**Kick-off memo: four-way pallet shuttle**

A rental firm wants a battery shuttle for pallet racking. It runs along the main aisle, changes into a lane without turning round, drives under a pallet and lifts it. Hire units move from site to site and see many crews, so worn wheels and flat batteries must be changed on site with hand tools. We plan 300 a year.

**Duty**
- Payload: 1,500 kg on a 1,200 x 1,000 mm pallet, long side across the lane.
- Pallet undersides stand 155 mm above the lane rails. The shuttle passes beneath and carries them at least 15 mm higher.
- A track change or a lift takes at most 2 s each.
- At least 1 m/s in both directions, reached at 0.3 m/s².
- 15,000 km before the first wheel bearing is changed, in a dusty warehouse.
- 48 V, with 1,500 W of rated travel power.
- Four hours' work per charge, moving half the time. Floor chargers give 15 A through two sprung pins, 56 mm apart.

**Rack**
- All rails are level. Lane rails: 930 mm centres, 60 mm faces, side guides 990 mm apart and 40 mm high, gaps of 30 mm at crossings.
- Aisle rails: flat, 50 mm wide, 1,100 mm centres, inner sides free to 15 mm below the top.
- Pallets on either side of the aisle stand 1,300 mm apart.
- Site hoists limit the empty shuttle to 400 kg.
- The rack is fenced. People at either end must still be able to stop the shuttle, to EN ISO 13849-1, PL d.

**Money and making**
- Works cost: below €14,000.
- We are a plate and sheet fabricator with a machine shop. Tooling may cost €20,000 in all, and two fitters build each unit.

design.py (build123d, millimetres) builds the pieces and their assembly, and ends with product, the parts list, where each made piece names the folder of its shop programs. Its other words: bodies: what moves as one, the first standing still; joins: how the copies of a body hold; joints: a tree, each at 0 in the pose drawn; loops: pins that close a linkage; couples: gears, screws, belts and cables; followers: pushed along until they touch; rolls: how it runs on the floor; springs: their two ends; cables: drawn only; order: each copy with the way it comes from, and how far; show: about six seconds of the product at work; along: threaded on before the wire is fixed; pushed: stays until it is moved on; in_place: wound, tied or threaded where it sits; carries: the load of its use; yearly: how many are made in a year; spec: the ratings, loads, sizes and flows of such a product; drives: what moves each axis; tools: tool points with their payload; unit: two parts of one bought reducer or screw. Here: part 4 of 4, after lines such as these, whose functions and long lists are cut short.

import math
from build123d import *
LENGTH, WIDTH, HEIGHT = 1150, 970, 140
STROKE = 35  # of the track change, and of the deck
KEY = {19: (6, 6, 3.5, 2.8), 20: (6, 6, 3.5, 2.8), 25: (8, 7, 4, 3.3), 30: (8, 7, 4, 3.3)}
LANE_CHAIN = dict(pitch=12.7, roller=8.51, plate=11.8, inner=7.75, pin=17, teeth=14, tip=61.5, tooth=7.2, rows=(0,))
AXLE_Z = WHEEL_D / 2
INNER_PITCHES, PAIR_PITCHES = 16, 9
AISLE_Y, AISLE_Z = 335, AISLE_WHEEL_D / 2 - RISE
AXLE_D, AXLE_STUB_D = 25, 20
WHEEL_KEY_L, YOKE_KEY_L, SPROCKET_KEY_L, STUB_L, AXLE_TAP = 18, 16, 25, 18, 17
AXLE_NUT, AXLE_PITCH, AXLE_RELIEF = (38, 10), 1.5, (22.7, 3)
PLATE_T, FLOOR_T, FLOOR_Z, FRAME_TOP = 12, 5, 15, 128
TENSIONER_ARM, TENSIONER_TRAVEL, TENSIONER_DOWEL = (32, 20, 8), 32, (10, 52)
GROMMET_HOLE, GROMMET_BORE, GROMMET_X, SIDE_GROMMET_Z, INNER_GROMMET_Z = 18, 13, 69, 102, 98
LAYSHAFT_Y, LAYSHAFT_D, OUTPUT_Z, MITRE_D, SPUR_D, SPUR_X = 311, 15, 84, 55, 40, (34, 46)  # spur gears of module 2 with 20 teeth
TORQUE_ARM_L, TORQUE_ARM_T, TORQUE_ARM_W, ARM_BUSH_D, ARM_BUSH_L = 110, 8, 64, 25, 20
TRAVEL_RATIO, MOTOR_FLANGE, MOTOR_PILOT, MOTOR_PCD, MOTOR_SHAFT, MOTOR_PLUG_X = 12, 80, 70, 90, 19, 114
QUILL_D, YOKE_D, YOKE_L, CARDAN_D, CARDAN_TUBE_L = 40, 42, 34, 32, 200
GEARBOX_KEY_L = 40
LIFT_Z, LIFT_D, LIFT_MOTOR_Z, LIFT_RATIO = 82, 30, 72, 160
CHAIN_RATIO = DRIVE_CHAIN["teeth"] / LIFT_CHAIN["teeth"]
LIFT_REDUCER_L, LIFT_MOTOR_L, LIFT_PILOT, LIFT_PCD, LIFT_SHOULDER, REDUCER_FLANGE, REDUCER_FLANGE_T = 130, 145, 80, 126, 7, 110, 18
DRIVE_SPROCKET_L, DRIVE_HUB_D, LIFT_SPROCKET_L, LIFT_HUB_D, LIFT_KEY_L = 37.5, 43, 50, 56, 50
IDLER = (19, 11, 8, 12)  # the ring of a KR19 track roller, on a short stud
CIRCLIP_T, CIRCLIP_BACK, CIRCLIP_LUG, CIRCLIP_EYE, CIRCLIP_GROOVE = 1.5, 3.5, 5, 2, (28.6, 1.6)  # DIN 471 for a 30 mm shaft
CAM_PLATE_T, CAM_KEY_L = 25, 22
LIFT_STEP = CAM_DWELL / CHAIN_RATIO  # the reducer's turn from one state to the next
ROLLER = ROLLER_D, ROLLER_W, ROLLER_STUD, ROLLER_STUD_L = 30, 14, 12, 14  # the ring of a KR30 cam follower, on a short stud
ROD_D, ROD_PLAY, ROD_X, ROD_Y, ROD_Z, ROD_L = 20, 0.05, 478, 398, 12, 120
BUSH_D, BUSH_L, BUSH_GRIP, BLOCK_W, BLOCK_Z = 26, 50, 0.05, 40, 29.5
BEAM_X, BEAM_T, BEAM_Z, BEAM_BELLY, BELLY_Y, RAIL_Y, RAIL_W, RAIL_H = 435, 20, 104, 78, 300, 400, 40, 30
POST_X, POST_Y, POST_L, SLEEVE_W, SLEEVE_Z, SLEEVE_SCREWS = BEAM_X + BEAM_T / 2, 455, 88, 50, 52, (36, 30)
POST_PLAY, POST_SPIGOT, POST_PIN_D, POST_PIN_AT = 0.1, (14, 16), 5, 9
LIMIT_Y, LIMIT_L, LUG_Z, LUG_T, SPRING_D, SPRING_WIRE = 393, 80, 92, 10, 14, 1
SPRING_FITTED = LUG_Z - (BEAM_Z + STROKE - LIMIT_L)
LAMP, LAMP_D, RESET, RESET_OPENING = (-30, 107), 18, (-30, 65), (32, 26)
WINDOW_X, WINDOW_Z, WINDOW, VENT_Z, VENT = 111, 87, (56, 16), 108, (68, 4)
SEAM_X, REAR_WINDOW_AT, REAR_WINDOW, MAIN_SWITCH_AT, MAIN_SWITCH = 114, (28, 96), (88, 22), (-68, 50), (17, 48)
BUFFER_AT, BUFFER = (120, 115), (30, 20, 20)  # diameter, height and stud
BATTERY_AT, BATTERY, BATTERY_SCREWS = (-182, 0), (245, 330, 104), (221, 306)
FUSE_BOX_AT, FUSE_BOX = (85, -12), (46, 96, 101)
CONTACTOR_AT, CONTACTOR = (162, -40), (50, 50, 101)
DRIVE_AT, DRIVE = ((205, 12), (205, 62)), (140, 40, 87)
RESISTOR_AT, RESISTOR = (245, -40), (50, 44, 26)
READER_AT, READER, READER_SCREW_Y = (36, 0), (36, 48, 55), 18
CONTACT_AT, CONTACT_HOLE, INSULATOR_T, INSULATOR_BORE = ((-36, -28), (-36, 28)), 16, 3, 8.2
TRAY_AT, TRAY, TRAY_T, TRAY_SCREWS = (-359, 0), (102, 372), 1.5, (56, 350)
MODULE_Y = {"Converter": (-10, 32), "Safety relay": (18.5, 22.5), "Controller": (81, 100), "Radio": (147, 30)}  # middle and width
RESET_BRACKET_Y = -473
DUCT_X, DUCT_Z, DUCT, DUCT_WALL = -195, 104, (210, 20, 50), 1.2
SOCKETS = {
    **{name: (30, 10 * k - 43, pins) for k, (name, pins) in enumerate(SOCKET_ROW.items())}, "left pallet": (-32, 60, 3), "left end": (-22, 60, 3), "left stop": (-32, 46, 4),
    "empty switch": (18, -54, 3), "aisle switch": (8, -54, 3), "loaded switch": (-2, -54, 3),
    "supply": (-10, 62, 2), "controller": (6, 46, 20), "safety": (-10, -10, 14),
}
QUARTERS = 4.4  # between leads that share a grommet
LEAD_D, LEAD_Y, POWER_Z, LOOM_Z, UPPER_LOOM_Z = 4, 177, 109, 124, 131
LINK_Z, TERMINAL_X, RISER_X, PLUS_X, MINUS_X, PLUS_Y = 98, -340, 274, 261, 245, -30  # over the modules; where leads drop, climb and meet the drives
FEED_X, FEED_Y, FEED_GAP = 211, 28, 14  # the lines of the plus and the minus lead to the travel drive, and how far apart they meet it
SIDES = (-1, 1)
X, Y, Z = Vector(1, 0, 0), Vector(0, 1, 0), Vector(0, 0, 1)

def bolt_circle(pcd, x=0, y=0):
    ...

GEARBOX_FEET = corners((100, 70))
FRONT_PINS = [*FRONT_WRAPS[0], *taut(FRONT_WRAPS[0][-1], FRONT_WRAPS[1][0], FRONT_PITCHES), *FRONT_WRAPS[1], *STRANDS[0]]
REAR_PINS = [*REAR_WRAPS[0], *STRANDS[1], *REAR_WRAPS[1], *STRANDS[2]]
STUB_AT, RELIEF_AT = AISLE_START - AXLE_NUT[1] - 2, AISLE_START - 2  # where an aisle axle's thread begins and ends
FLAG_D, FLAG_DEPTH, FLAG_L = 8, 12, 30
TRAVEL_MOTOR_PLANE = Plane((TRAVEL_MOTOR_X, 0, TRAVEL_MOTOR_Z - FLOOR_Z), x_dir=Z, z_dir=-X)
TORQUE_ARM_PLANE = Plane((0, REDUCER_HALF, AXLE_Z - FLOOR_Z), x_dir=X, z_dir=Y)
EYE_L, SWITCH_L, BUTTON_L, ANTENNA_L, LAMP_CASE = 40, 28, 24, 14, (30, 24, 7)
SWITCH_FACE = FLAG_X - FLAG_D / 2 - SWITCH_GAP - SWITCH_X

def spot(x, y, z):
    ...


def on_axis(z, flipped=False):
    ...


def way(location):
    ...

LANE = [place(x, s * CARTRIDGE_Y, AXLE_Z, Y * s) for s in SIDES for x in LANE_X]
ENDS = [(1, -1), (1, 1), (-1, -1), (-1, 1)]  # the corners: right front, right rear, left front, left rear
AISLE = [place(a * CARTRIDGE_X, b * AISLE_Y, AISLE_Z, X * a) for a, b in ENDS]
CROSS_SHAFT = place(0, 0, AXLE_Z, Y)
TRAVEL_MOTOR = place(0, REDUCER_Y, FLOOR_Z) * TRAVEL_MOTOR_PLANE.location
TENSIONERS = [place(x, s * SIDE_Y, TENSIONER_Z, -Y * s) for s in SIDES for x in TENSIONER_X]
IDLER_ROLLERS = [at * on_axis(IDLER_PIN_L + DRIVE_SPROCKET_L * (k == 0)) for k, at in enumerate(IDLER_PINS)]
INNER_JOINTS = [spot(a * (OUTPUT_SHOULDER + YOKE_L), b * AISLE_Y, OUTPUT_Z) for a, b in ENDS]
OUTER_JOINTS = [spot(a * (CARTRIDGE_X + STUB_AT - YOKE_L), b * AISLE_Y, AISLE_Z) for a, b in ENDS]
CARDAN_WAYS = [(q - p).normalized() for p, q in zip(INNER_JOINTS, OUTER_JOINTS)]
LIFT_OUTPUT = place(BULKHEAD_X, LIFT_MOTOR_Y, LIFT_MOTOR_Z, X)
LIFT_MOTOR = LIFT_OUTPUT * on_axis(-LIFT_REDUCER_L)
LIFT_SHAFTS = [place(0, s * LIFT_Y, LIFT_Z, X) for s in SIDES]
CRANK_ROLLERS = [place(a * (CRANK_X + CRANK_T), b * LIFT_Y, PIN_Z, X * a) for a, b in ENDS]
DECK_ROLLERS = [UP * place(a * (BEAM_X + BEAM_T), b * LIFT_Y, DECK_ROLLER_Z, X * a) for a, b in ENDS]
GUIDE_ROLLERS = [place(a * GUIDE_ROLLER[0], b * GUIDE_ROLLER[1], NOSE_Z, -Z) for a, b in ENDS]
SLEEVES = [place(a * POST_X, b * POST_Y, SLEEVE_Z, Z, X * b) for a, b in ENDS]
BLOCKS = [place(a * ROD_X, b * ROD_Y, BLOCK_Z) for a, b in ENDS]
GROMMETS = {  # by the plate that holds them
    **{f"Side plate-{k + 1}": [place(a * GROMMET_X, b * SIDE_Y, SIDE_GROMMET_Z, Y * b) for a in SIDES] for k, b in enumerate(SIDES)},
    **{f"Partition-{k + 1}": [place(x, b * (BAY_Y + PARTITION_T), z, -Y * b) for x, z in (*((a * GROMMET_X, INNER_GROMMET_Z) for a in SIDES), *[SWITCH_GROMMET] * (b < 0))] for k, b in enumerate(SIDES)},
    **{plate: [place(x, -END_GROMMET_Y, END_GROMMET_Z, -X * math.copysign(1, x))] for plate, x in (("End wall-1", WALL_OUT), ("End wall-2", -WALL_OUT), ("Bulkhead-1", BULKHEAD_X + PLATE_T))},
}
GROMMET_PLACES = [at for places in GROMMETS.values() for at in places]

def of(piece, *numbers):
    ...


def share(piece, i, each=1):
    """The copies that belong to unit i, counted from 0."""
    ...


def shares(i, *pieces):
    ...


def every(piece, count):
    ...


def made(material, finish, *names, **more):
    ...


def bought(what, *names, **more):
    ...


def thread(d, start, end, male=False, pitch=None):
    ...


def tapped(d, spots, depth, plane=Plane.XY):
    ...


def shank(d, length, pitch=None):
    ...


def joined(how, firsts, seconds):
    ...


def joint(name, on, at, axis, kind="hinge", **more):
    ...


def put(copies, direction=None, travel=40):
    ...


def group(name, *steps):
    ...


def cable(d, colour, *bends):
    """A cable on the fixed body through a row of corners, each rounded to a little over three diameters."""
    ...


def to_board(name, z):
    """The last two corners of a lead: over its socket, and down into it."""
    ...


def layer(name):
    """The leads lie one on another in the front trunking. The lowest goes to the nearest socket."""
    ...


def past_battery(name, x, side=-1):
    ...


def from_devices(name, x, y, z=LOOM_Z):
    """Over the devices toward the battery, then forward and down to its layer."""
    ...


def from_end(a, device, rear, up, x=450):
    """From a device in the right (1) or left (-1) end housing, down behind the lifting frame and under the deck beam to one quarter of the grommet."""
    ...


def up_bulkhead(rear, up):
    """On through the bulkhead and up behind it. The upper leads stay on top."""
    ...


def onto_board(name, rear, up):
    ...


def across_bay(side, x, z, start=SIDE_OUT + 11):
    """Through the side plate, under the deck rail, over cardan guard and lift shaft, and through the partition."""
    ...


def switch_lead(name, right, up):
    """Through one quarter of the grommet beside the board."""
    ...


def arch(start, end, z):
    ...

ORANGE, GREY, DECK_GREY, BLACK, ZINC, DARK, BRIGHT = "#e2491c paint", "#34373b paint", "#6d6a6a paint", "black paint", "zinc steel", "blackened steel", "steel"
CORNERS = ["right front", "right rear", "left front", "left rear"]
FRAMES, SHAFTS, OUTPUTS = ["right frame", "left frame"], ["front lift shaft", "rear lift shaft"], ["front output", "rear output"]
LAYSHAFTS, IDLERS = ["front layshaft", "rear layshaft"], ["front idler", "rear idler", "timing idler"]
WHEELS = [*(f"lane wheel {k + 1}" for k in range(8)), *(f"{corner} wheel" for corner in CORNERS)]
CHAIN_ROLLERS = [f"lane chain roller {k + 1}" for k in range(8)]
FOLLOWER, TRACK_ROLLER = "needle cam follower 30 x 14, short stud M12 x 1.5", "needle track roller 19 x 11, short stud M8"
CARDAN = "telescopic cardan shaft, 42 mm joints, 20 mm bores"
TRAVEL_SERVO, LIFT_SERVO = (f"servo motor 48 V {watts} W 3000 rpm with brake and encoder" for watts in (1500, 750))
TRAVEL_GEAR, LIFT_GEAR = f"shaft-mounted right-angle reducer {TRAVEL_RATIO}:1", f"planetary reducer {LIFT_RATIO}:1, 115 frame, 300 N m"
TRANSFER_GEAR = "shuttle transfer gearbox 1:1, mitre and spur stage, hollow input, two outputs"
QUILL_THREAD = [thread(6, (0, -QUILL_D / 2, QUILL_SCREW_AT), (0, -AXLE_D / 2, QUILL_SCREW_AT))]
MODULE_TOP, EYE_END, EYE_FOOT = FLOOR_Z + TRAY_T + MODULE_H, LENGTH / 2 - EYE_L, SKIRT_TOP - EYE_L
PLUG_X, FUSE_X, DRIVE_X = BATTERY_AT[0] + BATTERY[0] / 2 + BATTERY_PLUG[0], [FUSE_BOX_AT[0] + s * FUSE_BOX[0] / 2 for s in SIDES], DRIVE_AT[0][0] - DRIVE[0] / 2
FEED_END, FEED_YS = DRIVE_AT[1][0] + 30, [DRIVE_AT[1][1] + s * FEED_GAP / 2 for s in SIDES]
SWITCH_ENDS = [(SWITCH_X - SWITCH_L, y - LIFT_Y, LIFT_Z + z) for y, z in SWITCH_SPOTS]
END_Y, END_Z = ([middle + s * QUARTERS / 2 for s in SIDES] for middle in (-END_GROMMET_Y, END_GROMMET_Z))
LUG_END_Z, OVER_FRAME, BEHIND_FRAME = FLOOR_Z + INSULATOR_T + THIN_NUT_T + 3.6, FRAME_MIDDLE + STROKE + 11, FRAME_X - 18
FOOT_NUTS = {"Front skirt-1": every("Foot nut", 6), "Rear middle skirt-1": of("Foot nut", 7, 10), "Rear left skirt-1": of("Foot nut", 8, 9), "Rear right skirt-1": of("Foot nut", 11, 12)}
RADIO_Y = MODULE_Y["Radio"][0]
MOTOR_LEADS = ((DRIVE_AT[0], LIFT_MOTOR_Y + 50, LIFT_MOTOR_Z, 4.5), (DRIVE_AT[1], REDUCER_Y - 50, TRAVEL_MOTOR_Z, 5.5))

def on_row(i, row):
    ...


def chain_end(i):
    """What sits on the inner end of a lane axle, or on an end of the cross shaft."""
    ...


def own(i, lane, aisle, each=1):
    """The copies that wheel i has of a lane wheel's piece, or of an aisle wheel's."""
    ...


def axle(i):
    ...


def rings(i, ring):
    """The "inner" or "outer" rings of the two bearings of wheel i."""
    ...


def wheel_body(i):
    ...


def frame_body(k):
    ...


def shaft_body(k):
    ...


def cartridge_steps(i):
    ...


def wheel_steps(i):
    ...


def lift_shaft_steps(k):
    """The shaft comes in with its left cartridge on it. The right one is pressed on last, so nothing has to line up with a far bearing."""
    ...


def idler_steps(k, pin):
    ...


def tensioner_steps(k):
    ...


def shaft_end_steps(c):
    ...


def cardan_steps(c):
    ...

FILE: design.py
def frame_steps(k):
    out, steps = X * ENDS[2 * k][0], [put(share("Frame plate", k))]
    for c in (2 * k, 2 * k + 1):
        steps += [put(share("Guide block", c), -out), put(share("Nose", c), out), put(share("Bush", c), Z, 60),
                  put(share("Guide rod", c), Z, 130), put(share("Rod seat", 2 * c), -Z), put(share("Rod seat", 2 * c + 1), Z), put(share("Rod screw", c, 2), -Y * ENDS[c][1], 20),
                  put(shares(c, "Guide roller stud", "Guide roller"), -Z)]
    return [group(FRAMES[k], *steps), put([f"@{FRAMES[k]}"], out, 90), put(of("Seat shim", 4 * k + 1, 4 * k + 3), -Z, 20), put(of("Seat shim", 4 * k + 2, 4 * k + 4), Z, 20),
            *(put(share(piece, c, 4), Y * ENDS[c][1]) for c in (2 * k, 2 * k + 1) for piece in ("Seat washer", "Seat screw")),
            *(step for c in (2 * k, 2 * k + 1) for step in (*cartridge_steps(c + 8), *wheel_steps(c + 8)))]


def sleeve_steps(c):
    out = Y * ENDS[c][1]
    return [group(f"sleeve {c + 1}", put(share("Deck sleeve", c)), put(share("Bush", c + 4), Z, 60)), put([f"@sleeve {c + 1}"], out), put(share("Sleeve screw", c, 4), out, 50)]


def housing_steps(k):
    out = X * ENDS[2 * k][0]
    steps = [put(share("Housing wall", k)), put(share("Housing top", k), Z), put(share("Stop pocket", k), -out), *(put(share("Housing nut", c, 2), -Y * ENDS[c][1], 20) for c in (2 * k, 2 * k + 1)),
             put(share("Stop button", k), out), put(share("Button nut", k), -out), put(share("Antenna", k), out), put(share("Panel nut", k + 4), -out),
             put(share("Photo eye", 2 * k), out, 50), put(share("Panel nut", 2 * k), -out, 45),
             put(share("Photo eye", 2 * k + 1), Z, 50), put(share("Panel nut", 2 * k + 1), -Z, 45)]
    return [group(f"housing {k + 1}", *steps), put([f"@housing {k + 1}"], Z, 140), put(share("Housing screw", k, 2), Z), put(share("Buffer", k, 2), out, 50)]


product = {
    "name": "Four-way pallet shuttle",
    "yearly": 300,
    "pieces": {
        **made("structural steel S355", GREY, "Floor", "Side plate", "End wall", "Partition", "Bulkhead", "Spring lug", "Buffer arm"),
        **made("wear steel 450 HB", ORANGE, "Frame plate"),
        **made("structural steel S355", ORANGE, "Guide block", "Nose"),
        **made("structural steel S355", DECK_GREY, "Deck rail", "Deck beam", "Corner cover"),
        **made("structural steel S355", ZINC, "Torque arm", "Tensioner arm"),
        **made("mild steel S235", ORANGE, "Bar plate", "Fascia", "Centre panel"),
        **made("mild steel S235", GREY, "Cardan guard"),
        **made("steel DC01", ORANGE, "Front skirt", "Rear left skirt", "Rear middle skirt", "Rear right skirt", "Housing wall", "Housing top", "Stop pocket"),
        **made("galvanised steel DX51D", ZINC, "Chain guard", "Control tray", "Reset bracket", "Switch bracket", "Seat shim"),
        **made("steel C45", DARK, "Wheel cartridge", "Aisle cartridge", "Wheel hub", "Aisle hub", "Lane sprocket", "Lift sprocket", "Drive sprocket", "Lift cartridge", "Crank", "Rod seat", "Deck sleeve"),
        **made("alloy steel 42CrMo4", DARK, "Lane axle", "Cross shaft", "Lift shaft"),
        **made("alloy steel 42CrMo4", DARK, "Aisle axle", threads=[thread(AXLE_D, (0, 0, STUB_AT), (0, 0, RELIEF_AT), True, AXLE_PITCH)]),
        **made("wear steel 450 HB", DARK, "Cam"),
        **made("hardened shaft steel", BRIGHT, "Guide rod", "Deck post"),
        **made("free-cutting steel 11SMnPb30", DARK, "Bearing spacer", "Aisle spacer", "Axle ring", "Sprocket spacer", "Lift spacer", "Cam spacer"),
        **made("free-cutting steel 11SMnPb30", ZINC, "End washer", "Tensioner pin", "Long tensioner pin"),
        "Black end washer": {"folder": "end_washer", "material": "free-cutting steel 11SMnPb30", "finish": DARK},
        **made("TPU", "#2b2523 plastic", "Tyre", "Aisle tyre"),
        **made("acetal (POM)", "white plastic", "Tensioner sleeve", "Insulator"),
        **made("PC", "#1c1a1c plastic", "Front pane", "Rear pane"),
        **made("copper", "copper", "Charging contact"),
        **made("spring steel", BRIGHT, "Limit spring"),
        **made("FR4", "green plastic", "Interface board"),
        **made("structural steel S355", ORANGE, "Panel rib"),
        **made("steel C45", DARK, "Tensioner dowel"),

        **bought(TRAVEL_SERVO, "Travel motor", finish=BLACK, material="aluminium 6061-T6", grams=3600),
        **bought(TRAVEL_SERVO, "Travel rotor", finish=BRIGHT, material="steel C45", grams=1600),
        **bought(LIFT_SERVO, "Lift motor", finish=BLACK, material="aluminium 6061-T6", grams=2600),
        **bought(LIFT_SERVO, "Lift rotor", finish=BRIGHT, material="steel C45", grams=1000),
        **bought(TRAVEL_GEAR, "Travel reducer", finish="aluminium", material="aluminium 6061-T6", grams=4200, threads=tapped(6, bolt_circle(TORQUE_ARM_W), -12, TORQUE_ARM_PLANE) + tapped(6, bolt_circle(MOTOR_PCD), 13, TRAVEL_MOTOR_PLANE)),
        **bought(TRAVEL_GEAR, "Travel reducer output", finish=BRIGHT, material="steel C45", threads=QUILL_THREAD),
        **bought(TRAVEL_GEAR, "Travel reducer input", finish=BRIGHT, material="steel C45"),
        **bought(TRANSFER_GEAR, "Gearbox", finish="#3a5a86 paint", material="cast iron", grams=4500, threads=tapped(8, GEARBOX_FEET, 15)),
        **bought(TRANSFER_GEAR, "Gearbox input", finish=BRIGHT, material="steel C45", threads=QUILL_THREAD),
        **bought(TRANSFER_GEAR, "Gearbox layshaft", "Gearbox output", finish=BRIGHT, material="steel C45"),
        **bought(LIFT_GEAR, "Lift reducer", finish="#3a5a86 paint", material="steel C45", grams=6000, threads=tapped(6, bolt_circle(MOTOR_PCD), 13, Plane.XY.offset(-LIFT_REDUCER_L))),
        **bought(LIFT_GEAR, "Lift reducer output", "Lift reducer input", finish=BRIGHT, material="steel C45"),
        **bought(CARDAN, "Cardan yoke", finish=DARK, material="steel C45", threads=tapped(6, [(STUB_L / 2 - YOKE_L, 0)], AXLE_STUB_D / 2 + KEY[AXLE_STUB_D][3] - YOKE_D / 2, Plane.XY.offset(YOKE_D / 2))),
        **bought(CARDAN, "Cardan cross", "Cardan tube", "Cardan spline", finish=DARK, material="steel C45"),
        **bought(f"roller chain 08B-1, {2 * INNER_PITCHES + LANE_CHAIN['teeth']} links", "Long lane chain", finish=DARK, material="steel C45"),
        **bought(f"roller chain 08B-1, {2 * PAIR_PITCHES + LANE_CHAIN['teeth']} links", "Short lane chain", finish=DARK, material="steel C45"),
        **bought(f"duplex roller chain 10B-2, {len(FRONT_PINS)} links", "Front lift chain", finish=DARK, material="steel C45"),
        **bought(f"duplex roller chain 10B-2, {len(REAR_PINS)} links", "Rear lift chain", finish=DARK, material="steel C45"),
        **bought("sealed ball bearing 6205-2RS C3", "Wheel bearing outer", "Wheel bearing inner", finish=BRIGHT, material="bearing steel 100Cr6"),
        **bought("sealed spherical roller bearing 22205-2RS C3, 25 x 52 x 23", "Aisle bearing outer", "Aisle bearing inner", finish=BRIGHT, material="bearing steel 100Cr6"),
        **bought("sealed double-row ball bearing 4206-2RS C3", "Lift bearing outer", "Lift bearing inner", finish=BRIGHT, material="bearing steel 100Cr6"),
        **bought(FOLLOWER, "Roller stud", finish=BRIGHT, material="bearing steel 100Cr6", threads=shank(ROLLER_STUD, ROLLER_STUD_L, 1.5)),
        **bought(FOLLOWER, "Roller", finish=BRIGHT, material="bearing steel 100Cr6"),
        **bought(TRACK_ROLLER, "Idler stud", finish=BRIGHT, material="bearing steel 100Cr6", threads=shank(*IDLER[2:])),
        **bought(TRACK_ROLLER, "Idler", finish=BRIGHT, material="bearing steel 100Cr6"),
        **bought(f"self-lubricating bronze bush with graphite plugs, {ROD_D} x {BUSH_D} x {BUSH_L}", "Bush", finish="phosphor bronze", material="phosphor bronze"),
        **bought(f"rubber-metal bush 8 x {ARM_BUSH_D} x {ARM_BUSH_L}", "Arm bush", finish="black rubber", material="rubber NR"),
        **bought("self-locking bearing nut M25 x 1.5", "Axle nut", finish=ZINC, material="steel C45", threads=[thread(AXLE_D, (0, 0, 0), (0, 0, AXLE_NUT[1]), pitch=AXLE_PITCH)]),
        **bought("polyurethane stud roller 50 x 10, M10", "Guide roller stud", finish=ZINC, material="steel C45", threads=shank(10, 16)),
        **bought("polyurethane stud roller 50 x 10, M10", "Guide roller", finish="#2b2523 plastic", material="TPU"),
        **bought(f"shoulder screw ISO 7379 10 x {LIMIT_L}, M8", "Limit bolt", finish=DARK, material="bolt steel 23MnB4", threads=shank(8, 13)),
        **{name: {"bought": f"parallel key DIN 6885 A {KEY[d][0]} x {KEY[d][1]} x {length}", "finish": BRIGHT, "material": "steel C45"} for name, d, length in (
            ("Wheel key", AXLE_D, WHEEL_KEY_L), ("Sprocket key", AXLE_D, SPROCKET_KEY_L), ("Gearbox key", AXLE_D, GEARBOX_KEY_L),
            ("Yoke key", AXLE_STUB_D, YOKE_KEY_L), ("Lift key", LIFT_D, LIFT_KEY_L))},
        **bought(f"parallel key DIN 6885 B {KEY[LIFT_D][0]} x {KEY[LIFT_D][1]} x {CAM_KEY_L}", "Cam key", finish=BRIGHT, material="steel C45"),
        **bought(f"circlip DIN 471 {LIFT_D} x {CIRCLIP_T}", "Lift circlip", finish=DARK, material="spring steel"),
        **bought("ISO7380 M3x6", "Board screw"), **bought("ISO7380 M4x10", "Reader screw"), **bought("ISO7380 M4x16", "Guard screw"),
        **bought("ISO7380 M5x8", "Battery screw", "Mount screw"), **bought("ISO7380 M5x8", "Skirt screw", finish=DARK), **bought("ISO7380 M5x10", "Foot screw"), **bought("ISO7380 M5x12", "Housing screw"),
        **bought("ISO7380 M6x16", "Cartridge screw", finish=DARK), **bought("ISO7380 M8x16", "Gearbox screw"), **bought("ISO7380 M8x25", "Centre screw"),
        **bought("ISO4762 M4x12", "Sensor screw"), **bought("ISO4762 M6x20", "Motor screw"), **bought("ISO4762 M6x40", "Sleeve screw"),
        **bought("ISO4762 M8x25", "Crank screw", "Seat screw", "Tensioner screw"), **bought("ISO4762 M8x30", "Reducer screw", "Arm bolt"), **bought("ISO4017 M10x30", "Idler bolt"),
        **bought("ISO10642 M4x12", "Deck screw", finish=DARK), **bought("ISO10642 M6x16", "Aisle cartridge screw", "Lift cartridge screw", "Torque arm screw"),
        **bought("ISO10642 M8x20", "End screw"), **bought("ISO10642 M8x20", "Black end screw", finish=DARK),
        **bought("ISO4026 M6x6", "Drive sprocket screw", "Quill screw"), **bought("ISO4026 M6x8", "Yoke screw", "Rod screw"), **bought("ISO4026 M6x10", "Sprocket screw"),
        **bought("ISO2338 8x24", "Crank dowel"), **bought(f"ISO2338 {FLAG_D}x{FLAG_L}", "Flag pin"), **bought(f"ISO2338 {POST_PIN_D}x{BEAM_T}", "Post pin"),
        **bought("ISO7089 M8", "Tensioner washer", "Seat washer"), **bought("ISO7089 M10", "Idler washer"),
        **bought("ISO10511 M4", "Rail nut"), **bought("ISO7040 M8", "Lug nut"), **bought("ISO4035 M8", "Contact nut"),
        **bought("ISO4035 M8x1", "Switch nut"), **bought("ISO4035 M12x1", "Panel nut"), **bought("ISO4035 M16x1", "Button nut"),
        **bought("CLINCH M4", "Guard nut"), **bought("CLINCH M5", "Housing nut", "Foot nut"), **bought("STANDOFF M3x8", "Board standoff"), **bought("STUD M4x8", "Rail stud"),
        **bought("rubber buffer 30 x 20 with M8 stud", "Buffer", finish="black rubber", material="rubber NR", threads=shank(8, BUFFER[2])),

        **bought("LiFePO4 battery 48 V 30 Ah, 60 A steady, 120 A peak, with BMS, thermistor and heater", "Battery", finish="#24272c paint", grams=15000),
        **bought("fuse box 58 V with 80 A, 20 A and 10 A fuses, blocking diode and minus bar", "Fuse box", finish="grey plastic", grams=450),
        **bought("DC contactor 48 V 100 A with mirror contact and precharge resistor, coil 24 V 6 W", "Contactor", finish="black plastic", grams=450),
        **bought("servo drive 48 V 20 A, 50 A peak, with two-channel STO, brake output and chopper", "Lift drive", finish="aluminium", material="aluminium 6061-T6", grams=650),
        **bought("servo drive 48 V 40 A, 100 A peak, with two-channel STO and brake output", "Travel drive", finish="aluminium", material="aluminium 6061-T6", grams=700),
        **bought("braking resistor 1.5 ohm 100 W in an aluminium case", "Braking resistor", finish="aluminium", material="aluminium 6061-T6", grams=120),
        **bought("DC/DC converter 48 V to 24 V 120 W, DIN rail", "Converter", finish="aluminium", grams=350),
        **bought("two-channel safety relay 24 V 3 W, PL e, with monitored reset and delayed outputs, DIN rail", "Safety relay", finish="yellow plastic", grams=180),
        **bought("compact PLC 24 V 8 W with CAN and RS485, DIN rail", "Controller", finish="dark grey plastic", grams=400),
        **bought("wireless client 2.4 and 5.8 GHz, 24 V 4 W, DIN rail", "Radio", finish="blue plastic", grams=180),
        **bought("flat antenna 2.4 and 5.8 GHz with M12 stud", "Antenna", finish="black plastic", grams=40, threads=shank(12, ANTENNA_L, 1)),
        **bought("top-hat rail EN 60715 35 x 7.5", "DIN rail", finish=ZINC, material="galvanised steel DX51D"),
        **bought("2D code reader 24 V 5 W", "Code reader", finish="black plastic", grams=160, threads=tapped(4, [(0, s * READER_SCREW_Y) for s in SIDES], 9)),
        **bought("laser obstacle sensor 24 V 1 W, PNP", "Side sensor", finish="black plastic", grams=70),
        **bought("photoelectric sensor M12, 24 V, PNP", "Photo eye", finish="black plastic", grams=12, threads=shank(12, 22, 1)),
        **bought("inductive switch M8, 24 V, PNP", "Position switch", finish="nickel", material="brass C360", threads=[thread(8, (0, 0, SWITCH_FACE), (0, 0, -16), True, 1)]),
        **bought("flat self-adhesive LED lamp, white, 24 V 0.5 W", "Lamp", finish="white plastic"),
        **bought("emergency stop button, 40 mm head, 16 mm mount, 2 NC, 24 V 1 A", "Stop button", finish="#b01c16 plastic", threads=shank(16, 12, 1)),
        **bought("push button 16 mm, 1 NO, 24 V 1 A", "Reset button", finish="black plastic", threads=shank(16, 12, 1)),
        **bought("flat snap-in rocker switch 17 x 48, 60 V 2 A", "Main switch", finish="black plastic"),
        **bought("cable lug M8, 10 mm2", "Cable lug", finish="tin", material="copper"),
        **bought(f"push-in rubber grommet, hole {GROMMET_HOLE}, bore {GROMMET_BORE}", "Grommet", finish="black rubber", material="rubber EPDM"),
        **bought(f"self-adhesive cable trunking {DUCT[2]} x {DUCT[1]} with clip-on lid", "Trunking", finish="grey plastic", material="PVC"),
    },
    "bodies": {
        "chassis": ["Floor-1"],
        "travel": ["Cross shaft-1", *every("Gearbox key", 3), "Travel reducer output-1", *every("Gearbox input", 2), *every("Quill screw", 3), *chain_end(8), *chain_end(9)],
        "travel rotor": ["Travel rotor-1", "Travel reducer input-1"],
        **{name: wheel_body(i) for i, name in enumerate(WHEELS)},
        **{name: share("Gearbox layshaft", k) for k, name in enumerate(LAYSHAFTS)},
        **{name: [*share("Gearbox output", k), *(copy for c in (k, k + 2) for copy in shares(2 * c, "Cardan yoke", "Yoke screw"))] for k, name in enumerate(OUTPUTS)},
        **{f"{corner} {part}": copies for c, corner in enumerate(CORNERS) for part, copies in (
            ("inner cross", share("Cardan cross", 2 * c)), ("tube", share("Cardan tube", c)), ("spline", share("Cardan spline", c)), ("outer cross", share("Cardan cross", 2 * c + 1)),
            ("crank roller", share("Roller", c)), ("deck roller", share("Roller", c + 4)), ("guide roller", share("Guide roller", c)))},
        "lift": ["Lift reducer output-1", *every("Drive sprocket", 2), *every("Drive sprocket screw", 2)],
        "lift rotor": ["Lift rotor-1", "Lift reducer input-1"],
        **{name: share("Idler", k) for k, name in enumerate(IDLERS)},
        **{name: share("Tensioner sleeve", k) for k, name in enumerate(CHAIN_ROLLERS)},
        **{name: shaft_body(k) for k, name in enumerate(SHAFTS)},
        **{name: frame_body(k) for k, name in enumerate(FRAMES)},
        "deck": [*every("Deck beam", 2), *every("Deck rail", 2), *every("Corner cover", 4), *every("Deck post", 4), *every("Post pin", 4), *every("Limit bolt", 4), *share("Roller stud", 1, 4),
                 *every("Bar plate", 2), *every("Fascia", 2), "Centre panel-1", *every("Panel rib", 2), *every("Deck screw", 12)],
    },
    "joins": [
        # MIG fillets on plate. The fascias, panel ribs and housing tops are only stitch welded from inside, not all along
        # Screws without a lock nut and roller studs go in with medium threadlocker, which is not listed as a join
        *(["Floor-1", plate, "weld"] for plate in (*every("Side plate", 2), *every("End wall", 2), *every("Partition", 2), "Bulkhead-1", *every("Buffer arm", 4))),
        *([wall, plate, "weld"] for wall in every("End wall", 2) for plate in (*every("Side plate", 2), *every("Partition", 2))),
        ["Bulkhead-1", "Partition-1", "weld"],
        *joined("weld", every("Spring lug", 4) + every("Buffer arm", 4), of("End wall", 1, 1, 2, 2) * 2),
        *joined("weld", every("Guide block", 4) + every("Nose", 4), of("Frame plate", 1, 1, 2, 2) * 2),
        *joined("weld", of("Deck beam", 1, 1, 2, 2) * 2, of("Deck rail", 1, 2, 1, 2) + every("Corner cover", 4)),
        *joined("weld", every("Bar plate", 2), every("Fascia", 2)),
        *joined("weld", ["Centre panel-1"] * 2, every("Panel rib", 2)),
        *joined("weld", every("Housing wall", 2) * 2, every("Housing top", 2) + every("Stop pocket", 2)),
        *(pair for i in range(12) for pair in joined("press", rings(i, "outer"), own(i, "Wheel cartridge", "Aisle cartridge") * 2)),
        *(pair for i in range(12) for pair in joined("press", rings(i, "inner"), axle(i) * 2)),
        *joined("press", every("Lift bearing outer", 8), [copy for c in range(4) for copy in share("Lift cartridge", c) * 2]),
        *joined("press", every("Lift bearing inner", 8), [copy for c in range(4) for copy in share("Lift shaft", c % 2) * 2]),
        *joined("snap", every("Lift circlip", 4), every("Lift shaft", 2) * 2),
        *joined("press", every("Bush", 8) + ["Arm bush-1"], every("Guide block", 4) + every("Deck sleeve", 4) + ["Partition-2"]),
        *joined("press", every("Tensioner arm", 8), every("Tensioner dowel", 8)),
        *joined("press", every("Post pin", 4), of("Deck beam", 1, 1, 2, 2)),
        *joined("press", every("Crank dowel", 4) + ["Flag pin-1"], every("Cam", 4) + ["Lift shaft-1"]),
        *joined("press", every("Guard nut", 8), ["Chain guard-1"] * 4 + ["Chain guard-2"] * 4),
        *joined("press", every("Housing nut", 8), ["Housing wall-1"] * 4 + ["Housing wall-2"] * 4),
        *([nut, skirt, "press"] for skirt, nuts in FOOT_NUTS.items() for nut in nuts),
        *joined("press", every("Board standoff", 6) + every("Rail stud", 2), ["Control tray-1"] * 8),
        *joined("overmould", every("Tyre", 8) + every("Aisle tyre", 4), every("Wheel hub", 8) + every("Aisle hub", 4)),
        *joined("glue", [*every("Front pane", 2), "Lamp-1", "Rear pane-1"], ["Front skirt-1"] * 3 + ["Rear middle skirt-1"]),
        *joined("glue", every("Trunking", 2), every("Partition", 2)),
        *joined("press", every("Grommet", len(GROMMET_PLACES)), [plate for plate, places in GROMMETS.items() for _ in places]),
        *joined("snap", [f"{name}-1" for name in MODULE_Y], ["DIN rail-1"] * len(MODULE_Y)),
        ["Main switch-1", "Rear middle skirt-1", "snap"],
    ],
    "joints": [
        joint("travel", "chassis", CROSS_SHAFT.position, Y),
        joint("travel rotor", "chassis", TRAVEL_MOTOR.position, X),
        joint("lift", "chassis", LIFT_OUTPUT.position, X, range=[0, 2 * LIFT_STEP]),
        joint("lift rotor", "chassis", LIFT_MOTOR.position, X),
        *(joint(name, "chassis", at.position, X) for name, at in zip(SHAFTS, LIFT_SHAFTS)),
        *(joint(name, "chassis", at.position, X) for name, at in zip(IDLERS, IDLER_ROLLERS)),
        *(joint(name, "chassis", at.position + Z * TENSIONER_ARM[0], Y) for name, at in zip(CHAIN_ROLLERS, TENSIONERS)),
        *(joint(name, "chassis", at.position, Z, "slide", range=[0, STROKE]) for name, at in zip(FRAMES, BLOCKS[::2])),
        joint("deck", "chassis", SLEEVES[0].position, Z, "slide", range=[-STROKE, 0]),
        *(joint(name, "chassis", at.position, Y) for name, at in zip(WHEELS, LANE)),
        *(joint(name, "chassis", spot(0, s * LAYSHAFT_Y, AXLE_Z), X) for name, s in zip(LAYSHAFTS, SIDES)),
        *(joint(name, "chassis", spot(0, s * AISLE_Y, OUTPUT_Z), X) for name, s in zip(OUTPUTS, SIDES)),
        *(one for c, corner in enumerate(CORNERS) for one in (
            joint(f"{corner} wheel", FRAMES[c // 2], AISLE[c].position, X),
            joint(f"{corner} inner cross", OUTPUTS[c % 2], INNER_JOINTS[c], Y),
            joint(f"{corner} tube", f"{corner} inner cross", INNER_JOINTS[c], CARDAN_WAYS[c].cross(Y)),
            joint(f"{corner} spline", f"{corner} tube", (INNER_JOINTS[c] + OUTER_JOINTS[c]) / 2, CARDAN_WAYS[c], "slide", range=[-4, 1]),
            joint(f"{corner} outer cross", f"{corner} spline", OUTER_JOINTS[c], CARDAN_WAYS[c].cross(Y)),
            joint(f"{corner} crank roller", SHAFTS[c % 2], CRANK_ROLLERS[c].position, X),
            joint(f"{corner} deck roller", "deck", DECK_ROLLERS[c].position, X),
            joint(f"{corner} guide roller", FRAMES[c // 2], GUIDE_ROLLERS[c].position, Z))),
    ],
    "loops": [
        # One pin of each outer cardan cross lies in the wheel's yoke; it is listed once for each of its two ends
        *({"between": [f"{corner} outer cross", f"{corner} wheel"], "at": list(at + Y * 15 * s), "axis": [0, 1, 0]} for corner, at in zip(CORNERS, OUTER_JOINTS) for s in SIDES),
    ],
    "couples": [
        {"follows": "travel rotor", "drive": "travel", "ratio": TRAVEL_RATIO, "between": ["Travel reducer input-1", "Travel reducer output-1"], "unit": True},
        {"follows": "lift rotor", "drive": "lift", "ratio": LIFT_RATIO, "between": ["Lift reducer input-1", "Lift reducer output-1"], "unit": True},
        *({"follows": name, "drive": "travel", "ratio": 1, "between": shares(k, "Gearbox layshaft", "Gearbox input"), "unit": True} for k, name in enumerate(LAYSHAFTS)),
        *({"follows": name, "drive": LAYSHAFTS[k], "ratio": -1, "between": shares(k, "Gearbox output", "Gearbox layshaft"), "unit": True} for k, name in enumerate(OUTPUTS)),
        *({"follows": WHEELS[4 * k + 1 + row], "drive": "travel", "ratio": 1, "between": [on_row(4 * k + 1 + row, row), on_row(8 + k, row)], "belt": f"Long lane chain-{2 * k + row + 1}"} for k in (0, 1) for row in (0, 1)),
        *({"follows": WHEELS[4 * k + 3 * end], "drive": WHEELS[4 * k + 1 + end], "ratio": 1, "between": [on_row(4 * k + 3 * end, 1 - end), on_row(4 * k + 1 + end, 1 - end)], "belt": f"Short lane chain-{2 * k + end + 1}"} for k in (0, 1) for end in (0, 1)),
        *({"follows": name, "drive": "lift", "ratio": CHAIN_RATIO, "between": shares(k, "Lift sprocket", "Drive sprocket"), "belt": chain} for k, (name, chain) in enumerate(zip(SHAFTS, ("Front lift chain-1", "Rear lift chain-1")))),
    ],
    "followers": [
        *({"joint": "deck", "between": [*share("Roller", c + 4), *share("Cam", c)], "toward": -1} for c in range(4)),
        # A frame hangs on its crank rollers until its wheels meet the rail; from there the rollers bear on the slots' floors and raise the body.
        *({"joint": FRAMES[c // 2], "between": [*share("Frame plate", c // 2), *share("Roller", c)], "pushed": True} for c in range(4)),
    ],
    "springs": [{"copy": f"Limit spring-{c + 1}", "from": ["chassis", list(spot(a * POST_X, b * LIMIT_Y, LUG_Z))], "to": ["deck", list(spot(a * POST_X, b * LIMIT_Y, LUG_Z - SPRING_FITTED))]} for c, (a, b) in enumerate(ENDS)],

    # In the rack the tyres run on the rails and the flanges hang between them; set down on a flat floor it stands on the flanges.
    "rolls": {"along": [0, 1, 0], "wheels": [[WHEELS[c + 8], *shares(c, "Aisle hub", "Aisle tyre")] for c in range(4)], "driven_by": WHEELS[8]},
    "drives": [
        {"joint": "travel", "by": ["Travel motor-1", "Travel rotor-1"], "rated": 54, "peak": 105, "speed": 3000 * 6 / TRAVEL_RATIO, "brake": True},
        # The lift's ratings are those of its reducer, to which the drive limits the motor's current.
        {"joint": "lift", "by": ["Lift motor-1", "Lift rotor-1"], "rated": 300, "peak": 450, "speed": 3000 * 6 / LIFT_RATIO, "brake": True},
    ],
    # The tool point is the middle of the deck's top, under the middle of the pallet.
    "tools": [{"on": "Centre panel-1", "at": list(spot(0, 0, HEIGHT + STROKE)), "payload_kg": 1500}],
    # 48 V rail: battery, 60 A steady and 120 A peak -> 80 A fuse -> contactor -> travel drive (40 A) -> lift drive (20 A), in 10 mm2 leads.
    #   Only one drive works at a time; the travel drive is limited to 75 A. The contactor charges their common bus through a resistor before it closes.
    #   What a full battery can't take when they brake goes through the lift drive's chopper into the braking resistor.
    #   The two floor contacts charge the battery at 15 A through a 20 A fuse and a diode, which keeps them dead off the charger.
    #   The main switch wakes the battery's BMS, which reports to the PLC over RS485. The frame carries no current.
    # 24 V rail: 10 A fuse -> converter, 5 A -> 2 A fuse on the interface board -> safety relay, PLC, radio, code reader, sensors, lamp and contactor coil.
    # Each drive feeds its motor through three cores (lift 4 mm2, travel 6 mm2); the green cable serves its encoder and the brake, whose 24 V it makes from its bus.
    #   Its control lead from the interface board carries CAN from the PLC, HALT and two STO channels.
    # The stop buttons at both ends lie in series in each of two pulsed loops of the safety relay. Either loop, or the PLC, drops HALT, and the drives brake under power;
    #   1.5 s later the relay opens both STO channels and the contactor, and the brakes close without current. The PLC stays alive.
    #   The relay starts again only on the reset button or the hand remote's, and only if the contactor's mirror contact shows it open.
    # Side sensors (3), end and pallet eyes (4) and position switches (3) each have a lead to a keyed socket on the interface board,
    #   which passes their outputs to the PLC and drives the lamp. A coaxial lead runs from the radio to the antenna on each end face.
    # The drives cool through the steel floor; there is no fan.
    # No lead lies over the battery, so it lifts out once the centre panel and its own four screws are off, all from above. Plugs and cable ties are not drawn
    "cables": [
        # Battery, fuse box, contactor, drives, charging contacts and motors
        cable(7, "red", (PLUG_X, PLUS_Y, POWER_Z), (FUSE_X[0], PLUS_Y, POWER_Z)),
        cable(7, "red", (FUSE_X[1], CONTACTOR_AT[1], POWER_Z), (CONTACTOR_AT[0] - CONTACTOR[0] / 2, CONTACTOR_AT[1], POWER_Z)),
        cable(7, "red", (CONTACTOR_AT[0] + CONTACTOR[0] / 2, CONTACTOR_AT[1], POWER_Z), (FEED_X, CONTACTOR_AT[1], POWER_Z), (FEED_X, FEED_YS[0], POWER_Z), (FEED_END, FEED_YS[0], POWER_Z)),
        cable(7, "black", (PLUG_X, DRIVE_AT[0][1], POWER_Z), (FUSE_X[0], DRIVE_AT[0][1], POWER_Z)),
        cable(7, "black", (FUSE_X[1], FEED_Y, POWER_Z), (DRIVE_X, FEED_Y, POWER_Z), (DRIVE_X + FEED_YS[1] - FEED_Y, FEED_YS[1], POWER_Z), (FEED_END, FEED_YS[1], POWER_Z)),
        *(cable(7, colour, (x, DRIVE_AT[0][1] + 12, POWER_Z), (x, DRIVE_AT[1][1] - 12, POWER_Z)) for colour, x in (("black", MINUS_X), ("red", PLUS_X))),
        *(cable(6, colour, (x + 22, y, LUG_END_Z), (FUSE_X[0], y, LUG_END_Z)) for colour, (x, y) in zip(("red", "black"), CONTACT_AT)),
        *(cable(d, colour, (MOTOR_PLUG_X, y, z + up), (MOTOR_PLUG_X, drive[1] - 12, z + up), (DRIVE_X, drive[1] - 12, z + up))
          for drive, y, z, core in MOTOR_LEADS for d, colour, up in ((core, "brown", -12 - core), (core, "black", -12), (core, "grey", core - 12), (6, "green", 14))),
        cable(4, "white", (RESISTOR_AT[0], RESISTOR_AT[1], FLOOR_Z + RESISTOR[2]), (*RESISTOR_AT, 62), (RESISTOR_AT[0], DRIVE_AT[0][1] - DRIVE[1] / 2, 62)),
        # Converter, board, safety relay, PLC, radio, BMS, code reader, main switch, contactor and drive control
        cable(4, "red", (FUSE_BOX_AT[0], -5, FLOOR_Z + FUSE_BOX[2]), (FUSE_BOX_AT[0], -5, UPPER_LOOM_Z), (FUSE_BOX_AT[0], LEAD_Y, UPPER_LOOM_Z), (0, LEAD_Y, LOOM_Z), (TERMINAL_X, LEAD_Y, LOOM_Z), (TERMINAL_X, -5, LOOM_Z), (TERMINAL_X, -5, MODULE_TOP)),
        *(cable(d, colour, *((TRAY_AT[0] + SOCKETS[name][0], y, height) for height in (MODULE_TOP, z)), *to_board(name, z))
          for d, colour, name, y, z in ((4, "red", "supply", MODULE_Y["Converter"][0], LINK_Z), (5, "yellow", "safety", MODULE_Y["Safety relay"][0], 110), (6, "grey", "controller", 40, 110))),
        cable(4, "blue", *arch((TRAY_AT[0] - 14, 110), (TRAY_AT[0] - 14, RADIO_Y), LINK_Z)),
        cable(4, "blue", (BATTERY_AT[0] - BATTERY[0] / 2, 100, LINK_Z), (TERMINAL_X, 100, LINK_Z), (TERMINAL_X, 100, MODULE_TOP)),
        cable(4, "blue", (*READER_AT, FLOOR_Z + READER[2]), *((x, y, LOOM_Z - 6) for x, y in (READER_AT, (READER_AT[0], LEAD_Y), (TERMINAL_X, LEAD_Y), (TERMINAL_X, 60))), (TERMINAL_X, 60, MODULE_TOP)),
        cable(4, "grey", (GROMMET_X, 460, MAIN_SWITCH_AT[1] + MAIN_SWITCH[1] / 2), *across_bay(1, GROMMET_X, INNER_GROMMET_Z, 460), (GROMMET_X, 182, INNER_GROMMET_Z), (GROMMET_X, 160, POWER_Z), (GROMMET_X, 41, POWER_Z), (PLUG_X, 41, POWER_Z)),
        cable(4, "grey", (CONTACTOR_AT[0] - 10, -26, LOOM_Z), *from_devices("contactor", -24, -26)),
        *(cable(4, "grey", (DRIVE_X + 20, y + 12, FLOOR_Z + DRIVE[2]), (DRIVE_X + 20, y + 12, LOOM_Z), *from_devices(name, x, y + 12)) for name, x, (_, y) in zip(("lift drive", "travel drive"), (-30, -36), DRIVE_AT)),
        # Sensors, buttons, lamp and antennas
        cable(4, "black", (26 - WINDOW_X, -456, 98), *across_bay(-1, -GROMMET_X - 2, layer("front left")), *past_battery("front left", -GROMMET_X - 2)),
        cable(4, "grey", (RESET[0], RESET_BRACKET_Y + 18, RESET[1] + 7), (RESET[0], RESET_BRACKET_Y + 18, 94), *across_bay(-1, 2 - GROMMET_X, layer("reset"), 452), *past_battery("reset", 2 - GROMMET_X)),
        cable(3, "black", (LAMP[0] + LAMP_CASE[0] / 2, -479.5, LAMP[1]), (0, -479.5, LAMP[1]), (20, -479.5, 92), (40, -462, 92), *across_bay(-1, GROMMET_X - 2, INNER_GROMMET_Z - 2, 448), (GROMMET_X - 2, -LEAD_Y, INNER_GROMMET_Z - 2), *past_battery("lamp", 0)),
        cable(4, "black", (WINDOW_X - 26, -456, 98), *across_bay(-1, GROMMET_X + 2, INNER_GROMMET_Z + 2), (GROMMET_X + 2, -LEAD_Y, INNER_GROMMET_Z + 2), *past_battery("front right", 0)),
        cable(4, "black", (-REAR_WINDOW_AT[0] - 26, 456, SIDE_GROMMET_Z), *across_bay(1, -GROMMET_X, INNER_GROMMET_Z), (-GROMMET_X, LEAD_Y, INNER_GROMMET_Z), *past_battery("rear", DUCT_X, 1)),
        *(cable(4, colour, *from_end(1, device, rear, up, join), *up_bulkhead(rear, up), *from_devices(f"right {device}", x, END_Y[rear], LOOM_Z + up * QUARTERS))
          for colour, device, rear, up, join, x in (("black", "end", 0, 1, 450, -6), ("black", "pallet", 0, 0, 450, -12), ("yellow", "stop", 1, 0, 458, -18))),
        *(cable(4, colour, *from_end(-1, device, rear, up, join), *onto_board(f"left {device}", rear, up))
          for colour, device, rear, up, join in (("black", "end", 1, 1, 442), ("black", "pallet", 1, 0, 448), ("yellow", "stop", 0, 0, 462))),
        cable(3, "black", *from_end(1, "antenna", 1, 1, 442), *up_bulkhead(1, 1), *((0, y, LOOM_Z + QUARTERS) for y in (END_Y[1], 95)),
              *((x, y, 112) for x, y in ((0, 145), (0, LEAD_Y), (TRAY_AT[0], LEAD_Y), (TRAY_AT[0], RADIO_Y))), (TRAY_AT[0], RADIO_Y, MODULE_TOP)),
        cable(3, "black", *from_end(-1, "antenna", 0, 1), *((TRAY_AT[0] - 37, y, z) for y, z in ((END_Y[0], END_Z[1]), (END_Y[0], LINK_Z), (RADIO_Y, LINK_Z), (RADIO_Y, MODULE_TOP - 14)))),
        cable(3, "black", SWITCH_ENDS[0], (-245, *SWITCH_ENDS[0][1:]), (-285, -224, 95), (-320, -218, 64), *switch_lead("aisle switch", 1, 1)),
        cable(3, "black", SWITCH_ENDS[1], (-245, *SWITCH_ENDS[1][1:]), (-280, -262, 58), (-335, -228, 58), *switch_lead("loaded switch", -1, 1)),
        cable(3, "black", SWITCH_ENDS[2], (-245, *SWITCH_ENDS[2][1:]), (-290, -212, 53), *switch_lead("empty switch", 1, -1)),
    ],
    "order": [
        put(["Floor-1"]), *(put(every(plate, count), Z, 130) for plate, count in (("Side plate", 2), ("End wall", 2), ("Partition", 2), ("Bulkhead", 1), ("Spring lug", 4), ("Buffer arm", 4))),
        *(step for k, pin in enumerate(("Long tensioner pin-1", *every("Tensioner pin", 2))) for step in idler_steps(k, pin)),
        group("lift gear motor", put(["Lift reducer-1", "Lift reducer output-1", "Lift reducer input-1"]), put(["Lift motor-1", "Lift rotor-1"], -X, 50), put(share("Motor screw", 1, 4), -X),
              *(put([copy], X, 80) for copy in every("Drive sprocket", 2)), put(every("Drive sprocket screw", 2), way(LIFT_OUTPUT * on_axis(0, True) * Rot(-90, 0, 0)))),
        {"put": ["@lift gear motor"], "path": [[-90, 0, 0], [0, 0, 150]]}, put(every("Reducer screw", 4), -X, 320),
        group("travel drive", put(["Cross shaft-1"]), put(every("Gearbox key", 3), Z), put(["Travel reducer-1", "Travel reducer output-1", "Travel reducer input-1"], Y, 330),
              put(["Torque arm-1"], Y, 230), put(every("Torque arm screw", 4), Y),
              put(["Quill screw-1"], X, 20), put(["Travel motor-1", "Travel rotor-1"], X, 50), put(every("Motor screw", 4), X),
              *(step for k, s in enumerate(SIDES) for step in (
                  put(shares(k, "Gearbox", "Gearbox input", "Gearbox layshaft", "Gearbox output"), Y * s, 140), put(share("Quill screw", k + 1), -X * s, 20), put(share("Sprocket key", k + 8), Z),
                  *(put([copy], Y * s) for copy in (on_row(k + 8, 1), on_row(k + 8, 0), *shares(k + 16, "End washer", "End screw")))))),
        put(["@travel drive"], Z, 130), put(every("Gearbox screw", 8), -Z), put(["Arm bush-1"], Y, 25), put(["Arm bolt-1"], Y),
        *(step for i in range(8) for step in cartridge_steps(i)),
        # Each chain is laid round its sprockets and closed with a connecting link
        *({"put": [chain], "in_place": "wound"} for chain in every("Long lane chain", 4) + every("Short lane chain", 4)),
        *(step for k, s in enumerate(SIDES) for step in (
            group(f"guard {k + 1}", put(share("Chain guard", k)), put(share("Guard nut", k, 4), -Y * s, 20)), put([f"@guard {k + 1}"], Z, 50), put(share("Guard screw", k, 4), Y * s))),
        *(step for k in range(8) for step in tensioner_steps(k)), *(step for i in range(8) for step in wheel_steps(i)),
        group("reset", put(["Reset bracket-1"]), put(["Reset button-1"], -Y), put(["Button nut-3"], Y, 30)), put(["@reset", "Switch bracket-1"], Z, 130),
        put(of("Mount screw", *range(11, 15)), Z), put(every("Position switch", 3), X), put(every("Switch nut", 3), -X), put(share("Switch nut", 1, 3), X),
        *(step for k in (0, 1) for step in lift_shaft_steps(k)), put(["Flag pin-1"], Z),
        *({"put": [chain], "in_place": "wound"} for chain in ("Front lift chain-1", "Rear lift chain-1")),
        *(step for c in range(4) for step in shaft_end_steps(c)),
        *(cardan_steps(c) for c in range(4)),
        *(step for k in (0, 1) for step in frame_steps(k)), put(every("Yoke screw", 8), Z),
        put(every("Cardan guard", 4), Z, 130), put(of("Mount screw", *range(19, 27)), Z),
        *(put(share("Grommet", k), -Vector(way(at)), 15) for k, at in enumerate(GROMMET_PLACES)), put(["Trunking-1"], Y, 20), put(["Trunking-2"], -Y, 20),
        *(step for c in range(4) for step in sleeve_steps(c)),
        put(of("Insulator", 1, 3), -Z), put(of("Insulator", 2, 4), Z), put(every("Charging contact", 2), -Z), *(put(every(piece, 2), Z) for piece in ("Contact nut", "Cable lug", "Lug nut")),
        put(["Code reader-1", "Fuse box-1", "Contactor-1", "Lift drive-1", "Travel drive-1", "Braking resistor-1"], Z, 130), put(every("Reader screw", 2), -Z), put(every("Mount screw", 10), Z),
        group("control tray", put(["Control tray-1"]), put(every("Board standoff", 6) + every("Rail stud", 2), -Z, 20), put(["DIN rail-1"], Z), put(every("Rail nut", 2), Z)),
        put(["@control tray"], Z, 130), put(of("Mount screw", *range(15, 19)), Z), put(["Interface board-1"], Z, 130), put(every("Board screw", 6), Z), put([f"{name}-1" for name in MODULE_Y], Z, 130),
        put(["Battery-1"], Z, 130), put(every("Battery screw", 4), Z, 130),
        put(every("Side sensor", 2), -Y), put(every("Sensor screw", 4), -Y), put(["Side sensor-3"], Y), put(of("Sensor screw", 5, 6), Y),
        *(step for k in (0, 1) for step in housing_steps(k)),
        *(group(skirt, put([skirt]), put(FOOT_NUTS[skirt], -Z, 20), *steps) for skirt, *steps in (
            ("Front skirt-1", put([*every("Front pane", 2), "Lamp-1"], Y)), ("Rear middle skirt-1", put(["Rear pane-1"], -Y), put(["Main switch-1"], Y)), ("Rear left skirt-1",), ("Rear right skirt-1",))),
        *(put([f"@{skirt}"], -Y if "Front" in skirt else Y) for skirt in FOOT_NUTS),
        *(put(share("Skirt screw", c, 2), Y * b) for c, (_, b) in enumerate(ENDS)), put(every("Foot screw", 12), Z, 130),
        group("deck frame", put(["Deck beam-1"]), put(every("Deck rail", 2), -X), put(["Deck beam-2"], -X), put(every("Corner cover", 4), Z),
              put(every("Deck post", 4), -Z), *(put(share("Post pin", c), X * a) for c, (a, _) in enumerate(ENDS)),
              *(put(shares(c + 4, "Roller stud", "Roller"), X * a) for c, (a, _) in enumerate(ENDS))),
        put(["@deck frame"], Z, 100), put(every("Limit spring", 4), -Z, 100), put(every("Limit bolt", 4), -Z, 150),
        *(step for k, s in enumerate(SIDES) for step in (group(f"bar {k + 1}", put(share("Bar plate", k)), put(share("Fascia", k), Y * s)), put([f"@bar {k + 1}"], Z, 60))),
        group("panel", put(["Centre panel-1"]), put(every("Panel rib", 2), -Z)), put(["@panel"], Z, 60), put(every("Deck screw", 12), Z),
    ],
    "show": [
        {"move": {"travel": 720}, "seconds": 1.5},
        {"move": {"lift": 2 * LIFT_STEP}, "seconds": 1.5},  # onto the lane wheels, deck down to pass under a pallet
        {"move": {"lift": LIFT_STEP}, "seconds": 1},  # lift the pallet
        {"move": {"lift": 0}, "seconds": 1},  # back onto the aisle wheels
        {"move": {"travel": 0}, "seconds": 1.5},
    ],
    # The pallet's load passes straight through the bar plates into the deck rails under them.
    "carries": [{"on": every("Bar plate", 2), "newtons": 14700}],
    # It works inside a fenced rack: the gaps round the raised deck are open, and reach the lift chains.
    "spec": {"size": [LENGTH, WIDTH, None], "grams": 330000, "volts": 48, "watts": 1500},
}
